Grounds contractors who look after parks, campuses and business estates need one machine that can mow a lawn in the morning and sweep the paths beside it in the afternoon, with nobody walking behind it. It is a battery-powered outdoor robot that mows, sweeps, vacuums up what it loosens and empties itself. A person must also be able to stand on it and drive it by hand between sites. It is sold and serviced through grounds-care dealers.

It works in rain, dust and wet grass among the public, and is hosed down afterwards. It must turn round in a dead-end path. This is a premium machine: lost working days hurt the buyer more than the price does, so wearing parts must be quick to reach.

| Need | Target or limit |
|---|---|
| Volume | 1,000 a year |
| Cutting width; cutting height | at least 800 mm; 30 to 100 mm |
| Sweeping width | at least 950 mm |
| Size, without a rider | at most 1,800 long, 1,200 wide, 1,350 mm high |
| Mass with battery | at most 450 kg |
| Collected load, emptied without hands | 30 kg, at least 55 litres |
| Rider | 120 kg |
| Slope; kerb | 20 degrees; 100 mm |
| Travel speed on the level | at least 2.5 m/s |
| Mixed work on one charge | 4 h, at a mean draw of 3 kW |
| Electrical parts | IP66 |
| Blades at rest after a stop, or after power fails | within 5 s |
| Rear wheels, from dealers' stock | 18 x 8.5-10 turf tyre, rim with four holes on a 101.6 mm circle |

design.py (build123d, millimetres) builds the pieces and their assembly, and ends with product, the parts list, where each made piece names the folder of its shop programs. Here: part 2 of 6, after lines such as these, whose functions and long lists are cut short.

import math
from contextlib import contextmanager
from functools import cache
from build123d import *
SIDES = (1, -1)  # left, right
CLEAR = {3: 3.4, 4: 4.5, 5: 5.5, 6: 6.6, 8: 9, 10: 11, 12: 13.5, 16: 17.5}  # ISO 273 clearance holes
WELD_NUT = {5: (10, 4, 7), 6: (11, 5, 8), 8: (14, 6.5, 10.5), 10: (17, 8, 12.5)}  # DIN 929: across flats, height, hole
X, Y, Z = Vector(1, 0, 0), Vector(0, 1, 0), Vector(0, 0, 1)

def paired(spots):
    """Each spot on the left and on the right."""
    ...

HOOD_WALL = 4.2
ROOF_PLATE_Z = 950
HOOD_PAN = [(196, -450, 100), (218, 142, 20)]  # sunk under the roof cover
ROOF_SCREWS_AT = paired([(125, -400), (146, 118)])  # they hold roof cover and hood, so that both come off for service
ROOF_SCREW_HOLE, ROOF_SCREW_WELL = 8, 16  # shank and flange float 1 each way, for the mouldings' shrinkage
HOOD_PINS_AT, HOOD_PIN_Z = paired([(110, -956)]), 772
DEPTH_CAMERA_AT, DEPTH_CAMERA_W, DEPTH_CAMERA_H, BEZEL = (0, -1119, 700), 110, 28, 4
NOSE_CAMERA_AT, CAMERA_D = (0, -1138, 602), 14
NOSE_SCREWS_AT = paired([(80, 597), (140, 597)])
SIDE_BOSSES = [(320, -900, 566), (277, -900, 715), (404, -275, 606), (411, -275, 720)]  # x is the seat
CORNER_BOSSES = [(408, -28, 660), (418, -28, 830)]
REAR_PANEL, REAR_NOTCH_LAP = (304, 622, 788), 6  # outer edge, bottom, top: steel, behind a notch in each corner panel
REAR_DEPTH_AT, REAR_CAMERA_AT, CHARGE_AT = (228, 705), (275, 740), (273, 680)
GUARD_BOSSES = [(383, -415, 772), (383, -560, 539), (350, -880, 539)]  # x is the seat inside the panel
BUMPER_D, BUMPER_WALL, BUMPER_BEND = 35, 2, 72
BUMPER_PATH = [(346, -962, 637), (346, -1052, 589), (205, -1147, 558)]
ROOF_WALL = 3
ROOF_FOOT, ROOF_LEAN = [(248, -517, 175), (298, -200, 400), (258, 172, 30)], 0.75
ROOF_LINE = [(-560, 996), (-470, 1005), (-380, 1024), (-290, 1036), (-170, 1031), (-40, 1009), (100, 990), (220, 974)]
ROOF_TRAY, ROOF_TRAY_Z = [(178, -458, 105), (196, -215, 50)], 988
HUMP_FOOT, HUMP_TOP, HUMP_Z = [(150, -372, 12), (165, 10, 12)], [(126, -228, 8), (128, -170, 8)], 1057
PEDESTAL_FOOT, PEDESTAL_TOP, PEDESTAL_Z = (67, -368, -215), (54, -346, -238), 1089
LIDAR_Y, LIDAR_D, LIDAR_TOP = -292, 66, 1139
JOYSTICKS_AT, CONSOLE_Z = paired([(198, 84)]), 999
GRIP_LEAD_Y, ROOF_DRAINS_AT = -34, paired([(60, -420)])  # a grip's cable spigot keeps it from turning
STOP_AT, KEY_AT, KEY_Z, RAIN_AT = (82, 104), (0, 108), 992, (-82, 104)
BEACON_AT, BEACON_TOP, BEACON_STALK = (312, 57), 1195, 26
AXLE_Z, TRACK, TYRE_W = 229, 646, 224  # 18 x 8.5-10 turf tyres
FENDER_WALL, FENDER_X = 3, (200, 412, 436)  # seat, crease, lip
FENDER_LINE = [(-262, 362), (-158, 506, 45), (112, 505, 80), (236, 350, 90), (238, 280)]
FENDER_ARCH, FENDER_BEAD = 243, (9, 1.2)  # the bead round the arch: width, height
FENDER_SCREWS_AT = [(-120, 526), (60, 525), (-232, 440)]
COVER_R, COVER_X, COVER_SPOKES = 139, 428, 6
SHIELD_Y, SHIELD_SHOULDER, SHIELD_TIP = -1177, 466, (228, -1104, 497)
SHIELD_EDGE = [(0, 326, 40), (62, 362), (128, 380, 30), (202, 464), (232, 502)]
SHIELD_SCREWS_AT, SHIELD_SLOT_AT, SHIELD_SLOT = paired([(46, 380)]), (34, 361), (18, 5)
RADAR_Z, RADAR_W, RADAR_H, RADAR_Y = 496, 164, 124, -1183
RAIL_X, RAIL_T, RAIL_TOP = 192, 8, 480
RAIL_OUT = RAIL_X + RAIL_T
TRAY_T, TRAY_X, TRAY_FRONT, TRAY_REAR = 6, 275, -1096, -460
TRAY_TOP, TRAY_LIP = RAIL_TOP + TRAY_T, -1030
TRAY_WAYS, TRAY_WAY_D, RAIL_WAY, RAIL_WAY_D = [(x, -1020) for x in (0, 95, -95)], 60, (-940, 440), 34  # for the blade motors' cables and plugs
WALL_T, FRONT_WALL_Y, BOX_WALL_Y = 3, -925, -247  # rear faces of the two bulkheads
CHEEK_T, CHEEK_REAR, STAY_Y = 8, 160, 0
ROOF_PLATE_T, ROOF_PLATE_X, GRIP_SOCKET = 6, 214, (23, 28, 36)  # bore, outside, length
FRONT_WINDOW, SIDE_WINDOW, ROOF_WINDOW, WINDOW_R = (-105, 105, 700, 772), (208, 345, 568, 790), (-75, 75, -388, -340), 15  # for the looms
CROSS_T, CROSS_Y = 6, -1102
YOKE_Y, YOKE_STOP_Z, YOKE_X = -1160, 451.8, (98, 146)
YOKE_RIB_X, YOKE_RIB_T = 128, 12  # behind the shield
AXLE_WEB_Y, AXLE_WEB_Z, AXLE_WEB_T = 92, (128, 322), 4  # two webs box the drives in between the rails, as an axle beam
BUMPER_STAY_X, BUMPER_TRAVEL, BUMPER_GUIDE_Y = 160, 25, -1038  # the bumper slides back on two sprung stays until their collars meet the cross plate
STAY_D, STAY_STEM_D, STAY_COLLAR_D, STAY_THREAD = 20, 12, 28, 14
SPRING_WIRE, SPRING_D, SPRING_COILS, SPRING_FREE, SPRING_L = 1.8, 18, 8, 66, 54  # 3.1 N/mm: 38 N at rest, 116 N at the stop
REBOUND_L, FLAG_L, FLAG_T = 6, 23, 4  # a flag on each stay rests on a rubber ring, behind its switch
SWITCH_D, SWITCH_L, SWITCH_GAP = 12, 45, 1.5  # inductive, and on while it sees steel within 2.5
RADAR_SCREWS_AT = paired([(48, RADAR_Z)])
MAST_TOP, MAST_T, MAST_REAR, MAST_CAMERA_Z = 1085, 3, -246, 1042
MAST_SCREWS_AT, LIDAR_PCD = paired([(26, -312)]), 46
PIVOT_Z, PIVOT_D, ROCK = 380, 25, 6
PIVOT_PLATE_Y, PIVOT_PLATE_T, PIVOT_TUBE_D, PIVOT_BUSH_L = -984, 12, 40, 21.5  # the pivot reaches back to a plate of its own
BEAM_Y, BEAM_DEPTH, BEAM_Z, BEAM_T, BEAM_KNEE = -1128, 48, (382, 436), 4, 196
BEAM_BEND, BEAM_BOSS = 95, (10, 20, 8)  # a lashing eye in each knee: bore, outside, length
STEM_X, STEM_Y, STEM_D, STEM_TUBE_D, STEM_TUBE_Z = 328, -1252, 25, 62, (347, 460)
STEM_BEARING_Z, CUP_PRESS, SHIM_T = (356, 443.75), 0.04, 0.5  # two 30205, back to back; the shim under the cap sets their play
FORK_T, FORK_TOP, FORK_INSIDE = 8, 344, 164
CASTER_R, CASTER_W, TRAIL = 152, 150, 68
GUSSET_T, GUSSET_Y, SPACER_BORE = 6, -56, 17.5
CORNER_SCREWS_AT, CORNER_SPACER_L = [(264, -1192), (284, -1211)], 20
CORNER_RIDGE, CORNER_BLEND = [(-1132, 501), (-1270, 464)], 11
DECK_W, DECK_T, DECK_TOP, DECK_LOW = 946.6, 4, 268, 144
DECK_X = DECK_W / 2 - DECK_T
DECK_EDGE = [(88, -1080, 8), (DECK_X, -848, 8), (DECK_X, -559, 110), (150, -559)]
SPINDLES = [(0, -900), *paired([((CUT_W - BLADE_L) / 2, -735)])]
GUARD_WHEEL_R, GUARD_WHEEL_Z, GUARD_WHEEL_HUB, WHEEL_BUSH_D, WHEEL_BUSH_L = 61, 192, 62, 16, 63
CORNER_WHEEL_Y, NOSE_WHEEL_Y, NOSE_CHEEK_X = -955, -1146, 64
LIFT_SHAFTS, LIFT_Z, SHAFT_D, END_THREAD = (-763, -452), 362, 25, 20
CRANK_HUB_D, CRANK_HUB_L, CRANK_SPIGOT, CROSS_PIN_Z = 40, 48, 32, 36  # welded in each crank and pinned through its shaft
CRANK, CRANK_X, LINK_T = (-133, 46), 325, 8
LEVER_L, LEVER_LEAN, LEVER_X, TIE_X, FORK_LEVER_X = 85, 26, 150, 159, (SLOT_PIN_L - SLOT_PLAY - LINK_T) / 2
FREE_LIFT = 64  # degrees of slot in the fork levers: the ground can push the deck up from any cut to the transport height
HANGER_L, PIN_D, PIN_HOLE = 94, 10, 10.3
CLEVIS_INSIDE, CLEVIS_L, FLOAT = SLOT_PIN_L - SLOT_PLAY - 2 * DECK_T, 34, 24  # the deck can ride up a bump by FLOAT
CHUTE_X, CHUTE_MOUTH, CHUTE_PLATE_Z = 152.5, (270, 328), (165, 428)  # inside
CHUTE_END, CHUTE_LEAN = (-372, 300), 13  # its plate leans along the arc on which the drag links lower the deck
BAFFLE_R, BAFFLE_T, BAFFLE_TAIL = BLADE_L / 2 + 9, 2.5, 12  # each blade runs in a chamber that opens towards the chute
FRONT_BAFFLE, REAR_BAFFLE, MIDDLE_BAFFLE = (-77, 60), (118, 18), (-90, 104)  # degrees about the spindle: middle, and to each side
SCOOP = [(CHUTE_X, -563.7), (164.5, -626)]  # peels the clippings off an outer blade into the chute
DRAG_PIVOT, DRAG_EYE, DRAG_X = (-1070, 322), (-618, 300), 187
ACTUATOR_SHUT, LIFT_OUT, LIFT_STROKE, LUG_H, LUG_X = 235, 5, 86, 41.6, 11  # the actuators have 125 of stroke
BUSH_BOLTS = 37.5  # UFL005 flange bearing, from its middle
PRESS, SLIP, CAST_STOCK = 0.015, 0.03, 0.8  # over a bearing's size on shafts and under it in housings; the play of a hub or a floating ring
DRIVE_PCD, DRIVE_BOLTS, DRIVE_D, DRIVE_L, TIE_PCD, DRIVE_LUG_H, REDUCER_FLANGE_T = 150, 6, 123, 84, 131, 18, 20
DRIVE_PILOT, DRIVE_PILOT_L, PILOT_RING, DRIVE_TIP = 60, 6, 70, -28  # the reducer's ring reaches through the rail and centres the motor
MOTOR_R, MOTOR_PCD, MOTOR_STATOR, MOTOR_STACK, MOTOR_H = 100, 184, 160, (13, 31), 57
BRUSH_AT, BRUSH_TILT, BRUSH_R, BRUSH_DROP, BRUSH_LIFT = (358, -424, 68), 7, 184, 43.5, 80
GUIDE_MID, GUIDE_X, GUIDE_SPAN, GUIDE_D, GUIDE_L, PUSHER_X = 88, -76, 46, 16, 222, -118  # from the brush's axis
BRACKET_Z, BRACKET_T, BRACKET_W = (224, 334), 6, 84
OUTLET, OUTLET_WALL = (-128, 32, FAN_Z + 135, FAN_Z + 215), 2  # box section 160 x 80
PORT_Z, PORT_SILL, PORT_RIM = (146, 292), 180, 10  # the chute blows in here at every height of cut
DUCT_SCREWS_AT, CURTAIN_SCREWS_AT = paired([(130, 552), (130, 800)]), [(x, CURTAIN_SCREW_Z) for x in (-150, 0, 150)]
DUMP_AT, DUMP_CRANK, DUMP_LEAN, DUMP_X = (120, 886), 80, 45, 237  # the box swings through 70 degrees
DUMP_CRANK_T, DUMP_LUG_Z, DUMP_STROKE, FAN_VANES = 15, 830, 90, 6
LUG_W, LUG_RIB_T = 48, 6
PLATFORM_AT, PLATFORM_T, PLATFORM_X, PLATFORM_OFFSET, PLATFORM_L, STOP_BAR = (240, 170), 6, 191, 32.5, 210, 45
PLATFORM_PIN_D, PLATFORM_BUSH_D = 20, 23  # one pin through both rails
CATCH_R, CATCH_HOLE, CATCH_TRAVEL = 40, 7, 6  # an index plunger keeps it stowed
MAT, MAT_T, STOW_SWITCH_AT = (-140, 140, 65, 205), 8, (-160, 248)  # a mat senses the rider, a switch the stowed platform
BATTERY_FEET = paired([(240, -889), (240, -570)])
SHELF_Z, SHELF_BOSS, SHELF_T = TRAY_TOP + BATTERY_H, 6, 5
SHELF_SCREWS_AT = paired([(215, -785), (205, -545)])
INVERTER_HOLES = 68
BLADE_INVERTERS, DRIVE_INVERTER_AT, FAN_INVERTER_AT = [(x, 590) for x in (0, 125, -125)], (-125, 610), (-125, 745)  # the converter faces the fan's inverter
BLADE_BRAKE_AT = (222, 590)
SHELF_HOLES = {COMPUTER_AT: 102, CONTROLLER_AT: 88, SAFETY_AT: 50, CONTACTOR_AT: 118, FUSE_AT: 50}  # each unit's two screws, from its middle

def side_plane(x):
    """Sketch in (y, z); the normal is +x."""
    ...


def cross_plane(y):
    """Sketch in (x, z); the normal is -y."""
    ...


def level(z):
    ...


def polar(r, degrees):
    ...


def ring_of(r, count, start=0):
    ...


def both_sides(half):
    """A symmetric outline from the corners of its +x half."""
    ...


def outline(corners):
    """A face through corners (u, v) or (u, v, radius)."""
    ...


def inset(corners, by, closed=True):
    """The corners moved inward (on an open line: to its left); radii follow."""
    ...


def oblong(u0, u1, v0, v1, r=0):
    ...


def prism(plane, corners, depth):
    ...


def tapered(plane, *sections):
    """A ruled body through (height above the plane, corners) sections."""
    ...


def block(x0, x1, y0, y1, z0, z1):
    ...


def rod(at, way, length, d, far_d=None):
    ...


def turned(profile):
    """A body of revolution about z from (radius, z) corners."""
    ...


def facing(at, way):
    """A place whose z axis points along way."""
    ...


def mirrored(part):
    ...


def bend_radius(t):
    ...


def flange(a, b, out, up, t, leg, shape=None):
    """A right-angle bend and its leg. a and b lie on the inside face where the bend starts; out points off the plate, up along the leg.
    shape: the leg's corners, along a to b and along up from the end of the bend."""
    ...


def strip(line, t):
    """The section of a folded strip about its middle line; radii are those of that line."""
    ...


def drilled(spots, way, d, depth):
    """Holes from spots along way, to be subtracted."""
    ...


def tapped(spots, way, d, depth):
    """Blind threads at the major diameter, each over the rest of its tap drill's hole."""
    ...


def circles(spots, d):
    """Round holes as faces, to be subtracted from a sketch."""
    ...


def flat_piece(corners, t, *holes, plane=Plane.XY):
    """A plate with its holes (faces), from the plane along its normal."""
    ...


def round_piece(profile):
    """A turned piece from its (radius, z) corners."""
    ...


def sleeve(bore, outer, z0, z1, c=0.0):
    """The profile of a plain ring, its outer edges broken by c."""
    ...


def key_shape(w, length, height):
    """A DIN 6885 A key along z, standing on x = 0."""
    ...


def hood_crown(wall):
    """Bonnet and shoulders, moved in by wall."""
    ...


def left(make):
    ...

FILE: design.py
def pedestal_sections(wall):
    (w0, front0, rear0), (w1, front1, rear1) = PEDESTAL_FOOT, PEDESTAL_TOP
    foot, top = inset(oblong(-w0, w0, front0, rear0, 16), wall), inset(oblong(-w1, w1, front1, rear1, 14), wall)
    return (ROOF_TRAY_Z - 10, foot), (PEDESTAL_Z - 6 - wall / 2, top), (PEDESTAL_Z - wall, inset(top, 5))


@cache
def roof_body(wall):
    foot = inset(both_sides(ROOF_FOOT), wall * math.hypot(1, ROOF_LEAN))
    line = [Vector(-400, y, z - wall) for y, z in ROOF_LINE]
    under = [line[-1], Vector(-400, line[-1].Y, 900), Vector(-400, line[0].Y, 900), line[0]]
    top = Solid.extrude(Face(Wire([Edge.make_spline(line), *(Edge.make_line(a, b) for a, b in zip(under, under[1:]))])), X * 800)
    body = tapered(level(0), (945, inset(foot, -15 * ROOF_LEAN)), (1060, inset(foot, 100 * ROOF_LEAN))) & top
    tray = inset(both_sides(ROOF_TRAY), -wall * 0.5)
    body -= tapered(level(ROOF_TRAY_Z - wall), (0, inset(tray, 22)), (70, inset(tray, -22)))
    body += tapered(level(-wall), (ROOF_TRAY_Z - 8, inset(both_sides(HUMP_FOOT), wall * 0.6)), (HUMP_Z - 4, inset(both_sides(HUMP_TOP), wall * 0.6 - 3)), (HUMP_Z, inset(both_sides(HUMP_TOP), wall * 0.6 + 4)))
    body += tapered(level(0), *pedestal_sections(wall))
    body += rod((0, LIDAR_Y, PEDESTAL_Z - 8), Z, 16 - wall, LIDAR_D + 20 - 2 * wall, LIDAR_D + 14 - 2 * wall)
    for x, y in (*JOYSTICKS_AT, STOP_AT, KEY_AT, RAIN_AT):  # level pads for the controls
        pad = inset(oblong(x - 22, x + 22, y - 56, y + 56, 12) if (x, y) in JOYSTICKS_AT else oblong(x - 26, x + 26, y - 26, y + 26, 22), wall)
        body += tapered(level(0), (975, inset(pad, -4)), ((KEY_Z if (x, y) == KEY_AT else CONSOLE_Z) - wall, pad))
    floor = ROOF_PLATE_Z + HOOD_WALL + ROOF_WALL - wall
    return body.cut(*(rod((x, y, floor), Z, 70, ROOF_SCREW_WELL + 2 * wall, ROOF_SCREW_WELL + 4 + 2 * wall) for x, y in ROOF_SCREWS_AT))


def roof_seat(lift=0.3):
    """All that lies under the roof's rim."""
    return hood_crown(-lift) - prism(level(ROOF_PLATE_Z + 1), inset(both_sides(HOOD_PAN), 2), 200)


def pedestal_opening(reach=25):
    """The forward camera looks out here."""
    _, y, z = pedestal_face().origin
    return tapered(cross_plane(y + 10), (0, oblong(-24, 24, z - 22, z + 22, 10)), (reach, inset(oblong(-24, 24, z - 22, z + 22, 10), -reach / 50)))


def make_roof():
    with BuildPart() as roof:
        add(roof_body(0) - roof_seat() - block(-400, 400, -600, 300, 900, ROOF_PLATE_Z + 2))
        add(roof_body(ROOF_WALL), mode=Mode.SUBTRACT)
        with BuildSketch(level(ROOF_PLATE_Z)):
            with Locations((0, LIDAR_Y)):
                Circle(LIDAR_D / 2 + 1)
            with Locations(*ROOF_SCREWS_AT):
                Circle(ROOF_SCREW_HOLE / 2)
            with Locations(STOP_AT, KEY_AT, RAIN_AT, *JOYSTICKS_AT):
                Circle(22.3 / 2)  # IEC 60947-5-1 panel hole
            with Locations(*[(x, y + GRIP_LEAD_Y) for x, y in JOYSTICKS_AT], *ROOF_DRAINS_AT):
                Circle(10.3 / 2)
        extrude(amount=200, mode=Mode.SUBTRACT)
        add(pedestal_opening(), mode=Mode.SUBTRACT)
    return roof.part


def pedestal_face():
    """The leaning front of the pedestal."""
    low, high = Vector(0, PEDESTAL_FOOT[1], ROOF_TRAY_Z - 10), Vector(0, PEDESTAL_TOP[1], PEDESTAL_Z - 6)
    return Plane(low + (high - low) * 0.62, x_dir=X, z_dir=X.cross(high - low))


def make_pedestal_window():
    with BuildPart() as window:
        with BuildSketch():
            RectangleRounded(68, 68, 16)
        extrude(amount=2)
    return window.part


@cache
def fender_body(wall):
    seat, crease, lip = FENDER_X
    shape = inset([*FENDER_LINE, (FENDER_LINE[-1][0], 200), (FENDER_LINE[0][0], 200)], wall)
    return tapered(side_plane(0), (seat - 5, inset(shape, -5)), (crease - wall / 2, shape), (lip - wall, inset(shape, 16 - wall / 3)))


def fender_room():
    return prism(side_plane(FENDER_X[0]), [(-300, 380), (-150, 372), (150, 290), (300, 286), (300, 600), (-300, 600)], 300)


def make_left_fender():
    with BuildPart() as fender:
        add(fender_body(0))
        (w, h), lip = FENDER_BEAD, FENDER_X[2]
        add(rod((lip - 1, 0, AXLE_Z), X, h + 1, 2 * (FENDER_ARCH + w + 1), 2 * (FENDER_ARCH + w - h)) & fender_body(2).moved(Pos(h + 2.2, 0, 0)))
        with BuildSketch(side_plane(FENDER_X[0])):  # fixing flange
            add(outline([(-268, 372), (-238, 462, 15), (-160, 540, 30), (85, 539, 20), (130, 480), (0, 400)]))
        extrude(amount=FENDER_WALL)
        add(fender_room(), mode=Mode.INTERSECT)
        add([fender_body(FENDER_WALL), rod((300, 0, AXLE_Z), X, 200, 2 * FENDER_ARCH)], mode=Mode.SUBTRACT)
        add([rod((FENDER_X[0] - 1, y, z), X, FENDER_WALL + 2, CLEAR[6]) for y, z in FENDER_SCREWS_AT], mode=Mode.SUBTRACT)
    return fender.part


def make_right_fender():
    return mirrored(left(make_left_fender))


COVER_WELL = 26


@cache
def cover_body(wall):
    """Wheel cover about z, its face at z = 0: six forked spokes between sunk panels."""
    body = turned([(0, -wall), (COVER_R - 5 - wall / 2, -wall), (COVER_R - wall, -6 - wall / 2), (COVER_R + 1 - wall, -40), (0, -40)])
    half = 180 / COVER_SPOKES
    kite = [polar(42, half), (74, 7), polar(127, 18.5), polar(128, half), polar(127, 2 * half - 18.5), polar(math.hypot(74, 7), 2 * half - 5.4)]
    fork = [(89, 0), polar(128, -11), polar(128, 11)]
    panels = [tapered(level(-9 - wall), (0, inset(shape, 3 - wall * 0.7)), (12, inset(shape, -1 - wall * 0.7))) for shape in (kite, fork)]
    body = body.cut(*(p.rotate(Axis.Z, 2 * half * k) for p in panels for k in range(COVER_SPOKES)))
    body += rod((0, 0, -8), Z, 12 - wall, 64 - 2 * wall, 58 - 2 * wall)
    return body - turned([(0, -COVER_WELL - wall), (9 + wall, -COVER_WELL - wall), (10 + wall, -1 - wall), (22 + wall / 2, 1 - wall), (25 + wall / 2, 6), (0, 6)])


def make_wheel_cover():
    with BuildPart() as cover:
        add(cover_body(0) - (block(-200, 200, -200, 200, -60, -14) - rod((0, 0, -COVER_WELL - 3), Z, 30, 40)))
        add([cover_body(2.5), rod((0, 0, -50), Z, 60, CLEAR[8])], mode=Mode.SUBTRACT)
    return cover.part


def make_cover_plug():
    """Closes the well of the wheel cover's screw."""
    return round_piece([(0, -2.5), (8.5, -2.5), (8.5, -9), (9.72, -9), (10.04, -1), (9.5, -0.4), (0, -0.4)])


@cache
def shield_body(wall):
    x, y, z = SHIELD_TIP
    slope = (z - SHIELD_SHOULDER) / (y - SHIELD_Y)
    body = prism(side_plane(-260), inset([(SHIELD_Y + 12, 300), (SHIELD_Y, 384, 60), (SHIELD_Y, SHIELD_SHOULDER, 6), (y + 40, z + 40 * slope), (y + 40, 300)], wall), 520)
    mouth, throat = both_sides([(84, 408), (150, 506)]), both_sides([(76, 427), (124, 506)])
    return body - tapered(cross_plane(SHIELD_Y), (-100, inset(throat, 4 - wall)), (-11, inset(throat, -wall)), (1, inset(mouth, -wall * 1.6)))


def shield_slots():
    """A slanted drain slot on each side of the pivot."""
    (x, z), (length, w) = SHIELD_SLOT_AT, SHIELD_SLOT
    slot = oblong(-length / 2, length / 2, -w / 2, w / 2, w / 2 - 0.5)
    return [tapered(Plane((s * x, YOKE_Y, z), x_dir=(s, 0, 1), z_dir=-Y), (0, inset(slot, -0.3)), (25, inset(slot, 0.2))) for s in SIDES]


def shield_notch():
    """Clears the rocking beam."""
    notch = both_sides([(100, 400), (126, 461)])
    return tapered(cross_plane(-1090), (0, inset(notch, -1.4)), (71, notch))


def shield_pins():
    return [rod((x, YOKE_Y + 1, z), -Y, 16.5, CLEAR[5] + 0.5, CLEAR[5]) for x, z in SHIELD_SCREWS_AT]


def make_shield():
    edge = both_sides(SHIELD_EDGE)
    with BuildPart() as shield:
        add(shield_body(0) & tapered(cross_plane(SHIELD_TIP[1]), (0, inset(edge, -1)), (100, inset(edge, 0.8))))
        add([shield_body(3), shield_notch()], mode=Mode.SUBTRACT)
        for x, z in SHIELD_SCREWS_AT:
            add(rod((x, YOKE_Y, z), -Y, YOKE_Y - SHIELD_Y, 11, 12) & shield_body(1.5))
            add(rod((x, SHIELD_Y + 2, z), -Y, 5, 10), mode=Mode.SUBTRACT)
        add([*shield_pins(), *shield_slots(), rod((0, YOKE_Y, PIVOT_Z), -Y, 30, 41.6, 42.4)], mode=Mode.SUBTRACT)  # the pivot pin's head shows here
    return shield.part


# ---------------------------------------------------------------- chassis

def brush_frame(s):
    """A brush's axis, leaning forward; its x is the robot's."""
    return Pos(s * BRUSH_AT[0], *BRUSH_AT[1:]) * Rot(BRUSH_TILT, 0, 0)

def bracket_bolts():
    """(y, z) of the brush bracket's two bolts in the rail."""
    return [tuple((brush_frame(1) * Pos(0, GUIDE_MID + v, sum(BRACKET_Z) / 2)).position)[1:] for v in (-27, 27)]


def make_rail():
    front, rear, gap = *LIFT_SHAFTS, SHAFT_D / 2 + 1.5
    edge = [(TRAY_FRONT, RAIL_TOP), (TRAY_FRONT, 298, 18), (-1046, 298, 18), (-1020, 400, 20), (front - 78, 400, 20), (front - 63, 338, 10),
            (front - gap, 338, 3), (front - gap, LIFT_Z + gap, gap - 0.5), (front + gap, LIFT_Z + gap, gap - 0.5), (front + gap, 338, 3),
            (front + 63, 338, 10), (front + 78, 400, 20), (rear - 30, 400, 10), (rear - 30, LIFT_Z + gap, 3), (rear + gap, LIFT_Z + gap, gap - 0.5),
            (rear + gap, LIFT_Z - gap, gap - 0.5), (rear - 30, LIFT_Z - gap, 3), (rear - 30, 298, 15), (-245, 282, 30), (-120, 125, 40),
            (215, 125, 30), (265, 145, 22), (265, 200, 22), (215, 270, 40), (CHEEK_REAR + 10, RAIL_TOP)]
    bearings = [(front + v, LIFT_Z) for v in (-BUSH_BOLTS, BUSH_BOLTS)] + [(rear, LIFT_Z + v) for v in (-BUSH_BOLTS, BUSH_BOLTS)]
    return flat_piece(edge, RAIL_T, circles([(0, AXLE_Z)], PILOT_RING + 0.5), circles([(u, AXLE_Z + v) for u, v in ring_of(DRIVE_PCD / 2, DRIVE_BOLTS, 0)], CLEAR[8]),
                      circles([(u, AXLE_Z + v) for u, v in ring_of(TIE_PCD / 2, 4, 45)], 10), circles([*bearings, *bracket_bolts(), DRAG_PIVOT], 8), circles([FENDER_SCREWS_AT[2]], 6),
                      [outline(oblong(-205, -70, 325, 400, 25))], circles([RAIL_WAY], RAIL_WAY_D), circles([PLATFORM_AT], PLATFORM_PIN_D + 0.3), circles([(PLATFORM_AT[0], PLATFORM_AT[1] + CATCH_R)], CATCH_HOLE),
                      circles([*map(lever_pin, LIFT_SHAFTS), lift_anchor()], 20))  # the tie bar's and the actuator's screws are reached through these


def make_tray():
    reach = TRAY_X - TRAY_T - bend_radius(TRAY_T)
    with BuildPart() as tray:
        add(flat_piece(both_sides([(RAIL_OUT + 4, TRAY_FRONT), (reach, TRAY_LIP - 12), (reach, TRAY_REAR)]), TRAY_T, circles(BATTERY_FEET, WELD_NUT[8][2]), circles(TRAY_WAYS, TRAY_WAY_D), plane=level(RAIL_TOP)))
        for s in SIDES:
            add(flange((s * reach, TRAY_LIP, TRAY_TOP), (s * reach, TRAY_REAR, TRAY_TOP), X * s, Z, TRAY_T, 46))
        add(drilled([(-TRAY_X, TRAY_LIP + 16 + 22 * i + 11 * j, 513 + 15 * j) for i in range(5) for j in range(2)], X, 9, 2 * TRAY_X), mode=Mode.SUBTRACT)
        add(drilled([(-TRAY_X, y, z) for _, y, z in GUARD_BOSSES[1:]], X, 16, 2 * TRAY_X), mode=Mode.SUBTRACT)  # a driver reaches the guards' lower screws through these notches
    return tray.part


def tab_root(seat):
    """x where a tab's bend starts, so that its outer face is the seat."""
    return seat - WALL_T - bend_radius(WALL_T)


def blade_inverter_screws():
    return [(x, z + v) for x, z in (*BLADE_INVERTERS, BLADE_BRAKE_AT) for v in (-INVERTER_HOLES, INVERTER_HOLES)]


def make_front_bulkhead():
    (low_x, tab_y, low_z), (high_x, _, high_z) = SIDE_BOSSES[:2]
    low, high, top = tab_root(low_x), tab_root(high_x), HOOD_PIN_Z + 10
    half = [(TRAY_X - 15, TRAY_TOP), (TRAY_X - 15, low_z - 16, 3), (low, low_z - 16), (low, low_z + 24), (high - 4, high_z - 60), (high - 4, high_z - 18), (high, high_z - 18),
            (high, high_z + 18), (high - 30, high_z + 18), (140, top - 30), (140, top)]
    with BuildPart() as wall:
        add(flat_piece(both_sides(half), WALL_T, circles(blade_inverter_screws(), WELD_NUT[5][2]), [outline(oblong(*FRONT_WINDOW, WINDOW_R))], plane=cross_plane(FRONT_WALL_Y)))
        for s in SIDES:
            add(flange((s * low, FRONT_WALL_Y, low_z - 16), (s * low, FRONT_WALL_Y, low_z + 24), X * s, Y, WALL_T, 36))
            add(flange((s * high, FRONT_WALL_Y, high_z - 18), (s * high, FRONT_WALL_Y, high_z + 18), X * s, Y, WALL_T, 36))
            add([h for x, y, z in SIDE_BOSSES[:2] for h in drilled([(s * x, y, z)], X * -s, CLEAR[5], WALL_T)], mode=Mode.SUBTRACT)
        add(flange((-140, FRONT_WALL_Y - WALL_T, top), (140, FRONT_WALL_Y - WALL_T, top), Z, -Y, WALL_T, 50))
        add(drilled([(x, y, top) for x, y in HOOD_PINS_AT], Z, 20, 8), mode=Mode.SUBTRACT)
    return wall.part


def outlet_bore():
    return outline(inset(oblong(*OUTLET, 6), OUTLET_WALL))


def make_box_bulkhead():
    (low_x, tab_y, low_z), (high_x, _, high_z) = SIDE_BOSSES[2:]
    low, high, top = tab_root(low_x), tab_root(high_x), ROOF_PLATE_Z - ROOF_PLATE_T
    half = [(RAIL_OUT, RAIL_TOP), (RAIL_OUT, 548, 6), (low - 30, 548), (low - 30, low_z - 20), (low, low_z - 20), (low, low_z + 20), (low - 12, low_z + 20), (low - 12, high_z - 20), (high, high_z - 20),
            (high, high_z + 20), (high - 30, high_z + 20), (330, 880, 20), (RAIL_OUT + 10, top)]
    with BuildPart() as wall:
        add(flat_piece(both_sides(half), WALL_T, [outlet_bore()], circles(DUCT_SCREWS_AT, CLEAR[6]),
                       [outline(oblong(*sorted(s * x for x in SIDE_WINDOW[:2]), *SIDE_WINDOW[2:], WINDOW_R)) for s in SIDES], plane=cross_plane(BOX_WALL_Y)))
        for s in SIDES:
            for x, y, z in SIDE_BOSSES[2:]:
                add(flange((s * tab_root(x), BOX_WALL_Y - WALL_T, z - 20), (s * tab_root(x), BOX_WALL_Y - WALL_T, z + 20), X * s, -Y, WALL_T, 36))
                add(drilled([(s * x, y, z)], X * -s, CLEAR[5], WALL_T), mode=Mode.SUBTRACT)
    return wall.part


def make_cheek():
    (y, z), gap, top = DUMP_AT, SHAFT_D / 2 + 1.5, ROOF_PLATE_Z - ROOF_PLATE_T
    edge = [(BOX_WALL_Y, RAIL_TOP), (CHEEK_REAR, RAIL_TOP), (CHEEK_REAR, z - gap, 4), (y - gap, z - gap, gap - 0.5), (y - gap, z + gap, gap - 0.5), (CHEEK_REAR - 10, z + gap, 4), (CHEEK_REAR - 10, top), (BOX_WALL_Y, top)]
    inverters = [(u + v, w) for u, w in (DRIVE_INVERTER_AT, FAN_INVERTER_AT) for v in (-INVERTER_HOLES, INVERTER_HOLES)]
    return flat_piece(edge, CHEEK_T, circles([(y, z + v) for v in (-BUSH_BOLTS, BUSH_BOLTS)], 8), circles(inverters, 5), circles(FENDER_SCREWS_AT[:2], 6),
                      [outline(oblong(25, 130, 570, 800, 20)), outline(oblong(-160, 60, 860, 932, 20))])  # the box's air leaves by these windows


def make_left_corner_stay():
    (low_x, _, low_z), (high_x, _, high_z) = CORNER_BOSSES
    low, high = tab_root(low_x), tab_root(high_x)
    edge = [(RAIL_OUT, 590), (low - 30, low_z - 20), (low, low_z - 20), (low, low_z + 20), (low - 25, low_z + 20), (low - 25, high_z - 20), (high, high_z - 20), (high, high_z + 20), (345, high_z + 20), (345, 775, 15), (RAIL_OUT, 775)]
    with BuildPart() as stay:
        add(flat_piece(edge, WALL_T, [outline(oblong(225, 335, 650, 745, 20))], plane=cross_plane(STAY_Y)))
        for x, y, z in CORNER_BOSSES:
            add(flange((tab_root(x), STAY_Y - WALL_T, z - 20), (tab_root(x), STAY_Y - WALL_T, z + 20), X, -Y, WALL_T, 36))
            add(drilled([(x, y, z)], -X, CLEAR[5], WALL_T), mode=Mode.SUBTRACT)
    return stay.part


def make_right_corner_stay():
    return mirrored(make_left_corner_stay())


def rear_panel(s, at, d):
    """Carries a depth camera, and beside it a unit with a neck of d."""
    (x, low, high), (u, z), w, h = REAR_PANEL, REAR_DEPTH_AT, DEPTH_CAMERA_H / 2 + 0.3, DEPTH_CAMERA_W / 2 + 0.3
    return flat_piece([(s * RAIL_OUT, low), (s * x, low, 6), (s * x, high, 6), (s * RAIL_OUT, high)], WALL_T, [outline(oblong(s * u - w, s * u + w, z - h, z + h, 6.3))],
                      circles([(s * u, z + k * (DEPTH_CAMERA_W / 2 + 10)) for k in SIDES], 3), circles([(s * at[0], at[1])], d + 0.3), plane=cross_plane(CHEEK_REAR))


def make_left_rear_panel():
    return rear_panel(1, REAR_CAMERA_AT, CAMERA_D)


def make_right_rear_panel():
    return rear_panel(-1, CHARGE_AT, 32)


def make_roof_plate():
    (x, y), side = BEACON_AT, ROOF_PLATE_X
    half = [(160, -425, 30), (side, -270, 20), (side, 106, 6), (RAIL_OUT - 1, 106, 3), (RAIL_OUT - 1, 140, 10)]
    arm = [(side, y - 28, 10), (x + 22, y - 22, 18), (x + 22, y + 22, 18), (side, y + 28, 10)]
    return flat_piece([*half[:2], *arm, *both_sides(half)[2:]], ROOF_PLATE_T, circles([*ROOF_SCREWS_AT, *MAST_SCREWS_AT], 6), circles([BEACON_AT], WELD_NUT[10][2]),
                      [outline(oblong(*ROOF_WINDOW, WINDOW_R)), outline(both_sides([(145, -215, 20), (145, 30, 10), (180, 58, 8), (180, 100, 8), (120, 100, 8), (120, 126, 8)]))], plane=level(ROOF_PLATE_Z - ROOF_PLATE_T))


def bumper_stay_spots():
    return paired([(BUMPER_STAY_X, BUMPER_PATH[2][2])])


def bumper_back():
    return BUMPER_PATH[2][1] + BUMPER_D / 2


def flag_face():
    return BUMPER_GUIDE_Y + CROSS_T + REBOUND_L


def make_cross_plate():
    """The pivot tube passes through its notch; a driver reaches the inverters' lower screws through its three large holes."""
    gap, reach = PIVOT_TUBE_D / 2 + 3, [(x, z - INVERTER_HOLES) for x, z in BLADE_INVERTERS[1:]]
    half = [(gap, PIVOT_Z + gap, gap - 1), (gap, 360, 5), (80, 360, 20), (150, 400), (RAIL_OUT, 400), (RAIL_OUT, 556, 12), (158, 612, 10), (16, 612, 3), (16, 586, 12)]
    return flat_piece(both_sides(half), CROSS_T, circles(NOSE_SCREWS_AT, CLEAR[5]), circles(RADAR_SCREWS_AT, 5), circles(bumper_stay_spots(), STAY_D + 1),
                      circles([(0, RADAR_Z + 18)], 32), circles(reach, 16), plane=cross_plane(CROSS_Y + CROSS_T))


def make_pivot_plate():
    """Holds the pivot pin's rear end; the blade motors' cables pass through its windows."""
    half = [(30, PIVOT_Z - 28, 20), (150, 402, 30), (RAIL_X, 402), (RAIL_X, RAIL_TOP)]
    windows = [outline(oblong(*sorted((s * 36, s * 156)), 420, 464, 20)) for s in SIDES]
    return flat_piece(both_sides(half), PIVOT_PLATE_T, circles([(0, PIVOT_Z)], PIVOT_D + 0.3), windows, plane=cross_plane(PIVOT_PLATE_Y + PIVOT_PLATE_T))


def make_pivot_yoke():
    """Holds the pivot pin's front end; the beam stops against its two arms."""
    inner, outer = YOKE_X
    root, back = YOKE_STOP_Z - bend_radius(CROSS_T), YOKE_Y + CROSS_T
    half = [(0, 342, 25), (62, 366), (118, 386, 20), (outer, 420), (outer, root), (inner, root), (inner, 420, 16)]
    with BuildPart() as yoke:
        add(flat_piece(both_sides(half), CROSS_T, circles([(0, PIVOT_Z)], PIVOT_D + 0.3), circles(SHIELD_SCREWS_AT, 5), plane=cross_plane(back)))
        reach = CROSS_Y - back - bend_radius(CROSS_T)
        for s in SIDES:
            add(flange((s * inner, back, root), (s * outer, back, root), Z, Y, CROSS_T, reach, oblong(0, outer - inner, 0, reach)))
    return yoke.part


def make_yoke_rib():
    """Backs a stop arm, which takes the front's weight when a caster meets a kerb."""
    z, front = YOKE_STOP_Z + CROSS_T, YOKE_Y + CROSS_T + bend_radius(CROSS_T)
    return flat_piece([(CROSS_Y, z), (CROSS_Y, z + 33), (front, z + 10), (front, z)], YOKE_RIB_T)


def make_grip_socket():
    """Takes a grip's neck, so that a rider holds on to the frame and not to the roof cover."""
    bore, outer, length = GRIP_SOCKET
    return round_piece(sleeve(bore, outer, 0, length))


def make_axle_web():
    """Takes a wheel's moment off the rail beside the gearbox's flange: 292 N m standing and 730 in a bump, which leave 31 and 77 MPa in the rail."""
    return flat_piece(oblong(-RAIL_X, RAIL_X, *AXLE_WEB_Z), AXLE_WEB_T, circles([(x, sum(AXLE_WEB_Z) / 2) for x in (-110, 0, 110)], 80), plane=cross_plane(AXLE_WEB_T / 2))


def make_stop_bar():
    return round_piece(sleeve(0, SHAFT_D, -RAIL_X, RAIL_X))


def make_actuator_lug():
    return flat_piece([(-LUG_W / 2, 0), (LUG_W / 2, 0), (14, LUG_H + 14, 12), (-14, LUG_H + 14, 12)], LINK_T, circles([(0, LUG_H)], PIN_HOLE))


def make_lug_rib():
    """One above and one below the dump actuator's lugs lead its force into the cheek."""
    tip = DUMP_X + DUMP_CRANK_T + 38
    return flat_piece([(RAIL_OUT, BOX_WALL_Y), (tip, BOX_WALL_Y), (tip, BOX_WALL_Y + 18, 5), (RAIL_OUT + 14, BOX_WALL_Y + 56, 5), (RAIL_OUT, BOX_WALL_Y + 56)], LUG_RIB_T)


def make_switch_tab():
    """On the stop bar; it holds the switch that sees the stowed platform."""
    x, z = STOW_SWITCH_AT
    return flat_piece([(x - 15, z - 40), (x + 15, z - 40), (x + 15, z + 15, 8), (x - 15, z + 15, 8)], CROSS_T, circles([STOW_SWITCH_AT], SWITCH_D + 0.5), plane=cross_plane(0))


def bumper_stay_profile():
    """From the tube's back: stop collar, guided shank, and the stem that carries the spring."""
    collar, shoulder, end = (y - bumper_back() for y in (CROSS_Y - BUMPER_TRAVEL, BUMPER_GUIDE_Y - SPRING_L, flag_face()))
    head, r, stem = STAY_COLLAR_D / 2, STAY_D / 2, STAY_STEM_D / 2
    return [(0, 0), (head, 0), (head, collar), (r, collar), (r, shoulder - 0.5), (r - 0.5, shoulder), (stem, shoulder), (stem, end - 0.5), (stem - 0.5, end), (0, end)]


def make_bumper_stay():
    with BuildPart() as stay:
        add(turned(bumper_stay_profile()))
        add(tapped([(0, 0, flag_face() - bumper_back())], -Z, 6, STAY_THREAD), mode=Mode.SUBTRACT)
    return stay.part


def make_bumper_guide():
    """Stands on the tray and carries the switch. Its slot lets the bumper skew when a corner is hit"""
    z, r = BUMPER_PATH[2][2], STAY_STEM_D / 2 + 0.3
    return flat_piece([(-22, TRAY_TOP), (22, TRAY_TOP), (22, z + 18, 8), (-22, z + 18, 8)], CROSS_T, [outline(oblong(-r - 5, r + 5, z - r, z + r, r - 0.3))], circles([(0, z - FLAG_L)], SWITCH_D + 0.5),
                      plane=cross_plane(BUMPER_GUIDE_Y + CROSS_T))


def make_bumper_flag():
    """It moves away from its switch, so nothing strikes the switch, and one that is loose or cut off reads as a hit"""
    return link(FLAG_L, 12, 10, circles([(0, 0)], CLEAR[6]), t=FLAG_T)


def make_bumper_spring():
    return round_piece(sleeve(SPRING_D - 2 * SPRING_WIRE, SPRING_D, 0, SPRING_L))


def make_mast():
    r = bend_radius(MAST_T) + MAST_T / 2
    line = [(-332, ROOF_PLATE_Z + MAST_T / 2), (MAST_REAR - MAST_T / 2, ROOF_PLATE_Z + MAST_T / 2, r), (MAST_REAR - MAST_T / 2, MAST_TOP - MAST_T / 2, r), (-330, MAST_TOP - MAST_T / 2)]
    with BuildPart() as mast:
        with BuildSketch(side_plane(-40)):
            add(strip(line, MAST_T))
        extrude(amount=80)
        add(drilled([(x, y, ROOF_PLATE_Z) for x, y in MAST_SCREWS_AT], Z, CLEAR[6], MAST_T), mode=Mode.SUBTRACT)
        add(drilled([(u, LIDAR_Y + v, MAST_TOP) for u, v in ring_of(LIDAR_PCD / 2, 3, 270)], -Z, CLEAR[4], MAST_T), mode=Mode.SUBTRACT)
        add(drilled([(0, LIDAR_Y, MAST_TOP)], -Z, 16, MAST_T), mode=Mode.SUBTRACT)
        add(drilled(paired([(16, MAST_REAR, MAST_CAMERA_Z)]), -Y, CLEAR[4], MAST_T), mode=Mode.SUBTRACT)
    return mast.part


def make_shelf():
    holes = [(x + u, y) for (x, y), half in SHELF_HOLES.items() for u in (-half, half)]
    return flat_piece(oblong(-232, 232, -848, -530, 15), SHELF_T, circles(SHELF_SCREWS_AT, CLEAR[6]), circles(holes, 5), plane=level(SHELF_Z + SHELF_BOSS))


# ---------------------------------------------------------------- front beam and casters

def beam_line(short=0.0):
    """The beam's middle line in plan, from one stem to the other."""
    stem, knee = Vector(STEM_X, STEM_Y), Vector(BEAM_KNEE, BEAM_Y)
    end = stem + (knee - stem).normalized() * short
    return [(-end.X, end.Y), (-BEAM_KNEE, BEAM_Y, BEAM_BEND), (BEAM_KNEE, BEAM_Y, BEAM_BEND), (end.X, end.Y)]


def beam_web(offset):
    low, high = BEAM_Z
    with BuildPart() as web:
        with BuildSketch(level(PIVOT_Z - 32)):
            add(strip(inset(beam_line(23.7), offset, closed=False), BEAM_T))
        extrude(amount=high - PIVOT_Z + 32)
        add(prism(cross_plane(-1000), both_sides([(20, PIVOT_Z - 30, 14), (46, low, 10), (400, low), (400, high + 1)]), 400), mode=Mode.INTERSECT)
        add(rod((0, -1090, PIVOT_Z), -Y, 80, PIVOT_TUBE_D + 0.3), mode=Mode.SUBTRACT)
    return web.part


def beam_boss_frames():
    """On the front web's face in the middle of each knee, with z into the beam."""
    half = math.atan2(BEAM_Y - STEM_Y, STEM_X - BEAM_KNEE) / 2
    reach = BEAM_BEND / math.cos(half) - BEAM_BEND + BEAM_DEPTH / 2
    ways = [Vector(s * math.sin(half), math.cos(half), 0) for s in SIDES]
    return [facing(Vector(s * BEAM_KNEE, BEAM_Y, sum(BEAM_Z) / 2) - way * reach, way) for s, way in zip(SIDES, ways)]


def make_beam_front(blank=False):
    """The bosses' holes are drilled after rolling."""
    with BuildPart() as web:
        add(beam_web(BEAM_T / 2 - BEAM_DEPTH / 2))
        for s in SIDES:  # clears the bend of the yoke's stops
            add(prism(cross_plane(-1100), oblong(s * (YOKE_X[0] - 8), s * (YOKE_X[1] + 11), BEAM_Z[1] - 3.5, BEAM_Z[1] + 5), 80), mode=Mode.SUBTRACT)
        if not blank:
            add([at * rod((0, 0, -2), Z, BEAM_T + 3, BEAM_BOSS[1]) for at in beam_boss_frames()], mode=Mode.SUBTRACT)
    return web.part


def make_beam_boss():
    bore, outer, length = BEAM_BOSS
    return round_piece(sleeve(bore, outer, 0, length))


def make_beam_rear():
    return beam_web(BEAM_DEPTH / 2 - BEAM_T / 2)


def beam_plate(x0, holes):
    with BuildPart() as plate:
        with BuildSketch():
            add(strip(beam_line(), BEAM_DEPTH - 2 * BEAM_T - 0.3))
            add(outline(oblong(x0, 400, -1400, -1000)), mode=Mode.INTERSECT)
            add(circles(paired([(STEM_X, STEM_Y)]), STEM_TUBE_D + 0.3) + holes, mode=Mode.SUBTRACT)
        extrude(amount=BEAM_T)
    return plate.part


def make_beam_top():
    return beam_plate(-400, circles(paired(CORNER_SCREWS_AT), WELD_NUT[6][2]))


def make_beam_bottom():
    return beam_plate(21, [])


def pivot_tube_ends():
    """Rearward from the beam's middle."""
    return -BEAM_DEPTH / 2, PIVOT_PLATE_Y - 2 - BEAM_Y


def make_pivot_tube():
    (front, rear), r = pivot_tube_ends(), PIVOT_TUBE_D / 2
    return round_piece([(14.5, front), (r - 0.5, front), (r, front + 0.5), (r, rear - 0.5), (r - 0.5, rear), (14.5, rear), (14, rear - 0.5), (14, rear - PIVOT_BUSH_L), (13, rear - PIVOT_BUSH_L),
                        (13, front + PIVOT_BUSH_L), (14, front + PIVOT_BUSH_L), (14, front + 0.5)])


def make_pivot_pin():
    r, length = PIVOT_D / 2 - 0.025, PIVOT_PLATE_Y + PIVOT_PLATE_T - YOKE_Y - 0.3
    with BuildPart() as pin:
        add(turned([(0, -10), (15, -10), (17, -8), (17, 0), (r, 0), (r, length - 1), (r - 1, length), (0, length)]))
        add(tapped([(0, 0, length)], -Z, 10, 22) + tapped([(0, 0, -10)], Z, 10, 22), mode=Mode.SUBTRACT)
    return pin.part


def make_stem_tube():
    (low, high), (lower, upper), r, seat = STEM_TUBE_Z, STEM_BEARING_Z, STEM_TUBE_D / 2, 26 - CUP_PRESS / 2
    return round_piece([(26.5, low), (r - 0.5, low), (r, low + 0.5), (r, high - 0.5), (r - 0.5, high), (26.5, high), (seat, high - 0.5), (seat, upper), (22.5, upper),
                        (22.5, lower + 16.25), (seat, lower + 16.25), (seat, low + 0.5)])


def make_stem():
    r, top, foot = (STEM_D + PRESS) / 2, STEM_TUBE_Z[1] + SHIM_T, FORK_TOP - 2 * FORK_T + 2
    with BuildPart() as stem:
        add(turned([(0, foot), (12, foot), (12.4, foot + 0.4), (12.4, FORK_TOP), (20, FORK_TOP), (20, STEM_BEARING_Z[0] - 1), (18, STEM_BEARING_Z[0]), (r, STEM_BEARING_Z[0]),
                    (r, top - 0.5), (r - 0.5, top), (0, top)]))
        add(tapped([(0, 0, top)], -Z, 10, 22), mode=Mode.SUBTRACT)
    return stem.part


def make_stem_cap():
    """Bolted hard on the stem's end; it holds the shim and the upper cone, and roofs the tube over a felt ring."""
    z, r = STEM_TUBE_Z[1], STEM_TUBE_D / 2
    return round_piece([(5.5, z + SHIM_T), (17.5, z + SHIM_T), (17.5, z + 2), (r, z + 2), (r, z + 4), (r - 2, z + 6), (5.5, z + 6)])


def make_left_fork_half():
    """About the stem; the axle trails towards +y. The brake can't close so deep a U: two halves are welded and ground flush"""
    half, root = FORK_INSIDE / 2 - bend_radius(FORK_T), FORK_TOP - FORK_T
    drop = root - bend_radius(FORK_T) - CASTER_R
    leg = [(0, 0), (112, 0), (60 + TRAIL + 23, drop + 25, 19), (60 + TRAIL - 14, drop + 22, 19), (0, 34)]
    with BuildPart() as fork:
        add(flat_piece(oblong(0, half, -60, 52), FORK_T, circles([(0, 0)], STEM_D), plane=level(root)))
        add(flange((half, -60, root), (half, 52, root), X, -Z, FORK_T, drop, leg))
        add(rod((0, TRAIL, CASTER_R), X, 100, 12.5), mode=Mode.SUBTRACT)
    return fork.part


def make_right_fork_half():
    return mirrored(make_left_fork_half())


def make_fork_gusset():
    half, root = FORK_INSIDE / 2 - 0.15, FORK_TOP - FORK_T
    return flat_piece(both_sides([(half, root, 10.5), (half, root - 46), (half - 9, root - 46), (half - 17, root - 27, 10)]), GUSSET_T, plane=cross_plane(GUSSET_Y + GUSSET_T))


def make_fork_doubler():
    """Under the crown and across its seam, welded all round."""
    half = FORK_INSIDE / 2 - bend_radius(FORK_T) - 2
    return flat_piece(both_sides([(half, GUSSET_Y + GUSSET_T), (half, 44, 10)]), FORK_T, circles([(0, 0)], STEM_D), plane=level(FORK_TOP - 2 * FORK_T))


def make_axle_sleeve():
    return round_piece(sleeve(12.5, 17.01, -FORK_INSIDE / 2, FORK_INSIDE / 2, 0.5))


def make_axle_spacer():
    return round_piece(sleeve(SPACER_BORE, 23, 0, (FORK_INSIDE - CASTER_W) / 2))


def corner_guard_recess():
    return tapered(side_plane(378), (0, [(-1219, 427), (-1141, 433), (-1141, 461), (-1219, 443)]), (16, [(-1236, 417), (-1126, 422), (-1126, 476), (-1236, 452)]))


def corner_guard_blocks():
    """The wall beside the stem tube, and the bridge to its foot on the beam."""
    seat = BEAM_Z[1]
    wall = [(393, -1106, 6), (393, -1272, 14), (364, -1302, 10), (344, -1300, 5), (343, -1284, 4), (362, -1268, 8), (362, -1106, 4)]
    bridge = [(386, -1107, 3), (386, -1176, 3), (332, -1176, 8), (312, -1204, 6), (283, -1234, 4), (240, -1194, 4), (284, -1146, 10), (296, -1107, 6)]
    return tapered(level(0), (395, inset(wall, 1.2)), (seat, wall), (505, inset(wall, 2))), tapered(level(0), (seat, bridge), (505, inset(bridge, 2)))


def make_left_corner_guard():
    """An integral-skin foam block that wraps the stem tube."""
    seat = BEAM_Z[1]
    with BuildPart() as guard:
        add(corner_guard_blocks())
        add(prism(side_plane(200), [(-1320, 390), (-1090, 390), (-1090, CORNER_RIDGE[0][1]), (*CORNER_RIDGE[0], 20), (*CORNER_RIDGE[1], 30), (-1320, 440)], 250), mode=Mode.INTERSECT)
        ridge = Plane((0, *CORNER_RIDGE[0]), x_dir=X, z_dir=Vector(0, *CORNER_RIDGE[1]) - Vector(0, *CORNER_RIDGE[0]))
        add(prism(ridge.offset(-100), oblong(100, 393.3, -250, 0.3, CORNER_BLEND), 400), mode=Mode.INTERSECT)  # rounds its outer shoulder
        add(tapered(level(464), (0, [(200, -1152), (360, -1152), (360, -1250), (200, -1250)]), (50, [(200, -1134), (364, -1134), (364, -1250), (200, -1250)])), mode=Mode.SUBTRACT)
        add(corner_guard_recess(), mode=Mode.SUBTRACT)
        for x, y in CORNER_SCREWS_AT:
            add([rod((x, y, seat - 1), Z, 50, 12.2), rod((x, y, seat + CORNER_SPACER_L), Z, 30, 19, 20.5)], mode=Mode.SUBTRACT)
    return guard.part


def make_right_corner_guard():
    return mirrored(left(make_left_corner_guard))


def radar_outline(by=0.0):
    return inset(oblong(-RADAR_W / 2, RADAR_W / 2, RADAR_Z - RADAR_H / 2, RADAR_Z + RADAR_H / 2, 42), by)


def radar_bezel_screws():
    return [(RADAR_W / 2 - 8, RADAR_Z), (8 - RADAR_W / 2, RADAR_Z), (0, RADAR_Z + RADAR_H / 2 - 8), (0, RADAR_Z - RADAR_H / 2 + 8)]


def radar_cup(wall):
    body = inset(oblong(-70, 70, RADAR_Z - 42, RADAR_Z + 42, 26), wall)
    return tapered(cross_plane(CROSS_Y - wall), (0, inset(body, 1.5)), (85, body))

def make_radar_housing():
    flange_y = RADAR_Y + 6
    with BuildPart() as housing:
        add(radar_cup(0) & block(-100, 100, flange_y, CROSS_Y, 400, 600))
        add(tapered(cross_plane(flange_y), (-4, radar_outline(0.1)), (0, radar_outline())))
        add([rod((x, flange_y + 3, z), Y, 7, 7.5, 7) for x, z in radar_bezel_screws()])
        add(radar_cup(3), mode=Mode.SUBTRACT)
        add(drilled([(x, flange_y, z) for x, z in radar_bezel_screws()], Y, 2.3, 10), mode=Mode.SUBTRACT)
        add(drilled([(x, CROSS_Y, z) for x, z in RADAR_SCREWS_AT], -Y, CLEAR[5], 3) + drilled([(0, CROSS_Y, RADAR_Z + 14)], -Y, 16, 3), mode=Mode.SUBTRACT)
    return housing.part


def make_radar_cover():
    with BuildPart() as cover:
        add(tapered(cross_plane(RADAR_Y + 6), (0, radar_outline()), (4, radar_outline(0.15))))
        with BuildSketch(cross_plane(RADAR_Y + 3.2)):  # groove round the radome
            add(outline(radar_outline(15)))
            add(outline(radar_outline(17)), mode=Mode.SUBTRACT)
        extrude(amount=2, mode=Mode.SUBTRACT)
        add(drilled([(x, RADAR_Y + 2, z) for x, z in radar_bezel_screws()], Y, 3.2, 4), mode=Mode.SUBTRACT)
    return cover.part


# ---------------------------------------------------------------- deck and lift

def crank_pin(shaft):
    return shaft + CRANK[0], LIFT_Z + CRANK[1]


def lever_pin(shaft):
    rise, lean = polar(LEVER_L, LEVER_LEAN)
    return shaft + lean, LIFT_Z + rise


def make_deck_top():
    bolts = [(x + u, y + v) for x, y in SPINDLES for u, v in ring_of(MOTOR_PCD / 2, 4, 45)]
    return flat_piece(both_sides(DECK_EDGE[:3]), DECK_T, circles(SPINDLES, 63), circles(bolts, CLEAR[8]), plane=level(DECK_TOP - DECK_T))


def make_deck_skirt():
    """One half, about its mid-height; the other is the same piece turned over."""
    line = inset([(0.02, DECK_EDGE[0][1]), *DECK_EDGE], DECK_T / 2, closed=False)
    with BuildPart() as skirt:
        with BuildSketch():
            add(strip(line, DECK_T))
        extrude(amount=(DECK_TOP - DECK_T - DECK_LOW) / 2, both=True)
    return skirt.part


def baffle(half):
    """Rolled round a blade by half degrees to each side of -y; the rolls leave its ends straight."""
    radii = BAFFLE_R, BAFFLE_R + BAFFLE_T
    with BuildPart() as wall:
        with BuildSketch():
            with BuildLine():
                for r in radii:
                    ThreePointArc(polar(r, -90 - half), (0, -r), polar(r, half - 90))
                for s in SIDES:
                    inner, outer = (Vector(*polar(r, s * half - 90)) for r in radii)
                    tail = polar(s * BAFFLE_TAIL, s * half)
                    Polyline(inner, inner + tail, outer + tail, outer)
            make_face()
        extrude(amount=(DECK_TOP - DECK_T - DECK_LOW) / 2, both=True)
    return wall.part


def make_deck_baffle():
    """Closes an outer blade's chamber behind its scoop."""
    return baffle(REAR_BAFFLE[1])


def make_front_baffle():
    """Leads an outer blade's clippings round its front and lets them go inward and rearward, at the chute."""
    return baffle(FRONT_BAFFLE[1])


def make_middle_baffle():
    return baffle(MIDDLE_BAFFLE[1])


def make_deck_scoop():
    half = (DECK_TOP - DECK_T - DECK_LOW) / 2
    return flat_piece(oblong(0, math.dist(*SCOOP), -half, half), BAFFLE_T)


def slope_plane(start, end):
    """Through two (y, z) points; its y runs from the first to the second, and its normal points up."""
    start, run = Vector(0, *start), Vector(0, *end) - Vector(0, *start)
    return Plane(start, x_dir=X, z_dir=X.cross(run)), run.length


def mouth_plane(behind=0.0):
    """The front of the chute's plate, or a plane so far behind it; the normal points forward."""
    return Plane((0, *CHUTE_END), x_dir=X, z_dir=(0, *polar(-1, -CHUTE_LEAN))).offset(-behind)


def on_mouth(z, behind=0.0):
    """(y, z) of that plane at height z."""
    return CHUTE_END[0] + behind / math.cos(math.radians(CHUTE_LEAN)) + (z - CHUTE_END[1]) * math.tan(math.radians(CHUTE_LEAN)), z


def mouth_window(half, heights, r, behind=0.0):
    """An oblong in that plane between two heights."""
    return oblong(-half, half, *(mouth_plane(behind).to_local_coords(Vector(0, *on_mouth(z, behind))).Y for z in heights), r)


def make_discharge_chute():
    """Roof and sides of the tunnel that lifts the clippings from the deck to the intake's port"""
    front, half, (y, z) = DECK_EDGE[3][1], CHUTE_X - bend_radius(WALL_T), on_mouth(CHUTE_MOUTH[1])
    roof, length = slope_plane((front + 1, DECK_TOP - DECK_T), (y - 4.1, z - 1.3))
    corners = [roof.to_local_coords(Vector(0, *c)) for c in (on_mouth(CHUTE_PLATE_Z[0]), (front + 40, DECK_LOW), (front, DECK_LOW), (front, DECK_TOP - 20))]
    leg = [(0, 0), (length, 0), (length, 4), *[(c.Y, -c.Z - bend_radius(WALL_T)) for c in corners]]
    with BuildPart() as chute:
        add(flat_piece(oblong(-half, half, 0, length), WALL_T, plane=roof))
        add(flat_piece(oblong(-half + 3, half - 3, length - 1, length + 4), WALL_T, plane=roof))
        for s in SIDES:
            add(flange(roof.from_local_coords((s * half, 0)), roof.from_local_coords((s * half, length)), X * s, -roof.z_dir, WALL_T, 0, leg))
    return chute.part


def chute_ramp():
    return slope_plane((DECK_EDGE[3][1] + 2, DECK_LOW), on_mouth(CHUTE_MOUTH[0] - WALL_T))


def make_chute_ramp():
    """The tunnel's floor."""
    return flat_piece(oblong(0.1 - CHUTE_X, CHUTE_X - 0.1, 0, chute_ramp()[1]), WALL_T)


def make_chute_plate():
    """The tunnel's mouth; above and below it the plate covers the rest of the port at every height of cut."""
    return flat_piece(mouth_window(CHUTE_X + PORT_RIM + 3, CHUTE_PLATE_Z, 10, WALL_T), WALL_T, [outline(mouth_window(CHUTE_X - 1, CHUTE_MOUTH, 3, WALL_T))], plane=mouth_plane(WALL_T))


def wheel_cheek(reach, top, low):
    """A guard wheel's cheek about the axle; it runs back by reach to the deck."""
    return flat_piece([(reach, top), (reach, low), (-4, low, 14), (-30, -4, 20), (min(reach, 64) - 6, top, 6)], DECK_T, circles([(0, 0)], PIN_HOLE))


def make_outer_cheek():
    return wheel_cheek(168, 86, DECK_LOW - GUARD_WHEEL_Z)


def inner_cheek_x():
    return DECK_X - WHEEL_BUSH_L


def make_inner_cheek():
    (x0, y0, _), (x1, y1, _) = DECK_EDGE[:2]
    return wheel_cheek(y0 + (y1 - y0) * (inner_cheek_x() - DECK_T - x0) / (x1 - x0) - CORNER_WHEEL_Y - 0.05, 74, DECK_LOW - GUARD_WHEEL_Z)


def make_nose_cheek():
    return wheel_cheek(DECK_EDGE[0][1] - NOSE_WHEEL_Y, 74, DECK_LOW - GUARD_WHEEL_Z)


def make_clevis_half():
    """Two stand toe to toe as one U, which is too narrow for the brake"""
    half, pin = CLEVIS_INSIDE / 2 - bend_radius(DECK_T), LIFT_Z + CRANK[1] - HANGER_L - DECK_TOP
    leg = pin + 15 - DECK_T - bend_radius(DECK_T)
    with BuildPart() as clevis:
        add(flat_piece(oblong(0, half, -CLEVIS_L / 2, CLEVIS_L / 2), DECK_T))
        add(flange((half, -CLEVIS_L / 2, DECK_T), (half, CLEVIS_L / 2, DECK_T), X, Z, DECK_T, leg, [(0, 0), (CLEVIS_L, 0), (CLEVIS_L, leg, 15), (0, leg, 15)]))
        add(Pos(0, 0, pin - FLOAT / 2) * key_shape(PIN_HOLE, FLOAT + PIN_HOLE, 30), mode=Mode.SUBTRACT)
    return clevis.part


def make_drag_lug():
    rise = DRAG_EYE[1] - DECK_TOP
    return flat_piece([(-28, 0), (28, 0), (14, rise + 14, 12), (-14, rise + 14, 12)], LINK_T, circles([(0, rise)], 8))


def link(length, near_r, far_r, *holes, t=LINK_T):
    """A flat link along x between two round ends."""
    with BuildPart() as bar:
        with BuildSketch():
            lean = math.degrees(math.acos((near_r - far_r) / length))
            (a, b), (c, d) = polar(near_r, lean), polar(far_r, lean)
            with BuildLine():
                ThreePointArc((a, b), (-near_r, 0), (a, -b))
                Line((a, -b), (length + c, -d))
                ThreePointArc((length + c, -d), (length + far_r, 0), (length + c, d))
                Line((length + c, d), (a, b))
            make_face()
            for group in holes:
                add(group, mode=Mode.SUBTRACT)
        extrude(amount=t / 2, both=True)
    return bar.part


def pinned_link(length):
    return link(length, 13, 13, circles([(0, 0), (length, 0)], PIN_HOLE))


def crank(length, hole, t):
    return link(length, 25, 13, circles([(0, 0)], CRANK_SPIGOT + 0.3), circles([(length, 0)], hole), t=t)


def make_crank_hub():
    """Its spigot is welded into a crank; the cross pin lies along y."""
    r, spigot, bore, end = CRANK_HUB_D / 2, CRANK_SPIGOT / 2, SHAFT_D / 2 + 0.025, CRANK_HUB_L
    with BuildPart() as hub:
        add(turned([(bore + 0.5, 0), (spigot - 0.5, 0), (spigot, 0.5), (spigot, LINK_T), (r, LINK_T), (r, end - 1), (r - 1, end), (bore + 0.5, end), (bore, end - 0.5), (bore, 0.5)]))
        add(drilled([(0, -r, CROSS_PIN_Z)], Y, PIN_D, CRANK_HUB_D), mode=Mode.SUBTRACT)
    return hub.part


def make_drag_link():
    return pinned_link(math.dist(DRAG_PIVOT, DRAG_EYE))


def make_tie_bar():
    return pinned_link(LIFT_SHAFTS[1] - LIFT_SHAFTS[0])


def make_lift_crank():
    return crank(math.hypot(*CRANK), PIN_HOLE, LINK_T)


def make_dump_crank():
    return crank(DUMP_CRANK, 8, DUMP_CRANK_T)


def make_fork_lever():
    """A quadrant. The actuator's pin pulls at the rear end of its slot, and can't hold the deck down."""
    hub, end = 23, 13
    lean, far = math.degrees(math.acos((hub - end) / LEVER_L)), Vector(*polar(LEVER_L, FREE_LIFT))
    with BuildPart() as lever:
        with BuildSketch():
            with BuildLine():
                edge = Line(polar(hub, -lean), Vector(LEVER_L, 0) + polar(end, -lean))
                edge = TangentArc(edge @ 1, (LEVER_L + end, 0), tangent=edge % 1)
                edge = CenterArc((0, 0), LEVER_L + end, 0, FREE_LIFT)
                edge = TangentArc(edge @ 1, far + polar(end, FREE_LIFT + lean), tangent=edge % 1)
                edge = Line(edge @ 1, polar(hub, FREE_LIFT + lean))
                TangentArc(edge @ 1, polar(hub, -lean), tangent=edge % 1)
            make_face()
            Circle((SHAFT_D + 0.3) / 2, mode=Mode.SUBTRACT)
            SlotArc(Edge.make_circle(LEVER_L, start_angle=0, end_angle=FREE_LIFT), PIN_HOLE, mode=Mode.SUBTRACT)
        extrude(amount=LINK_T / 2, both=True)
    return lever.part


def make_tie_lever():
    return link(LEVER_L, 23, 13, circles([(0, 0)], SHAFT_D + 0.3), circles([(LEVER_L, 0)], 8))


def pinned_shaft(z0, z1, pins):
    """Bright bar along z, drilled along y for its cranks' pins."""
    with BuildPart() as shaft:
        add(rod((0, 0, z0), Z, z1 - z0, SHAFT_D))
        add(drilled([(0, -SHAFT_D / 2, z) for z in pins], Y, PIN_D, SHAFT_D), mode=Mode.SUBTRACT)
    return shaft.part


def lift_shaft_sizes():
    end = CRANK_X + LINK_T / 2
    return -end, end, [s * (end - CROSS_PIN_Z) for s in SIDES]


def make_lift_shaft():
    start, end, pins = lift_shaft_sizes()
    with BuildPart() as shaft:
        add(pinned_shaft(start, end, pins))
        add(tapped([(0, 0, start)], Z, 10, END_THREAD) + tapped([(0, 0, end)], -Z, 10, END_THREAD), mode=Mode.SUBTRACT)
    return shaft.part


def dump_hub_x():
    return DUMP_X + DUMP_CRANK_T - LINK_T
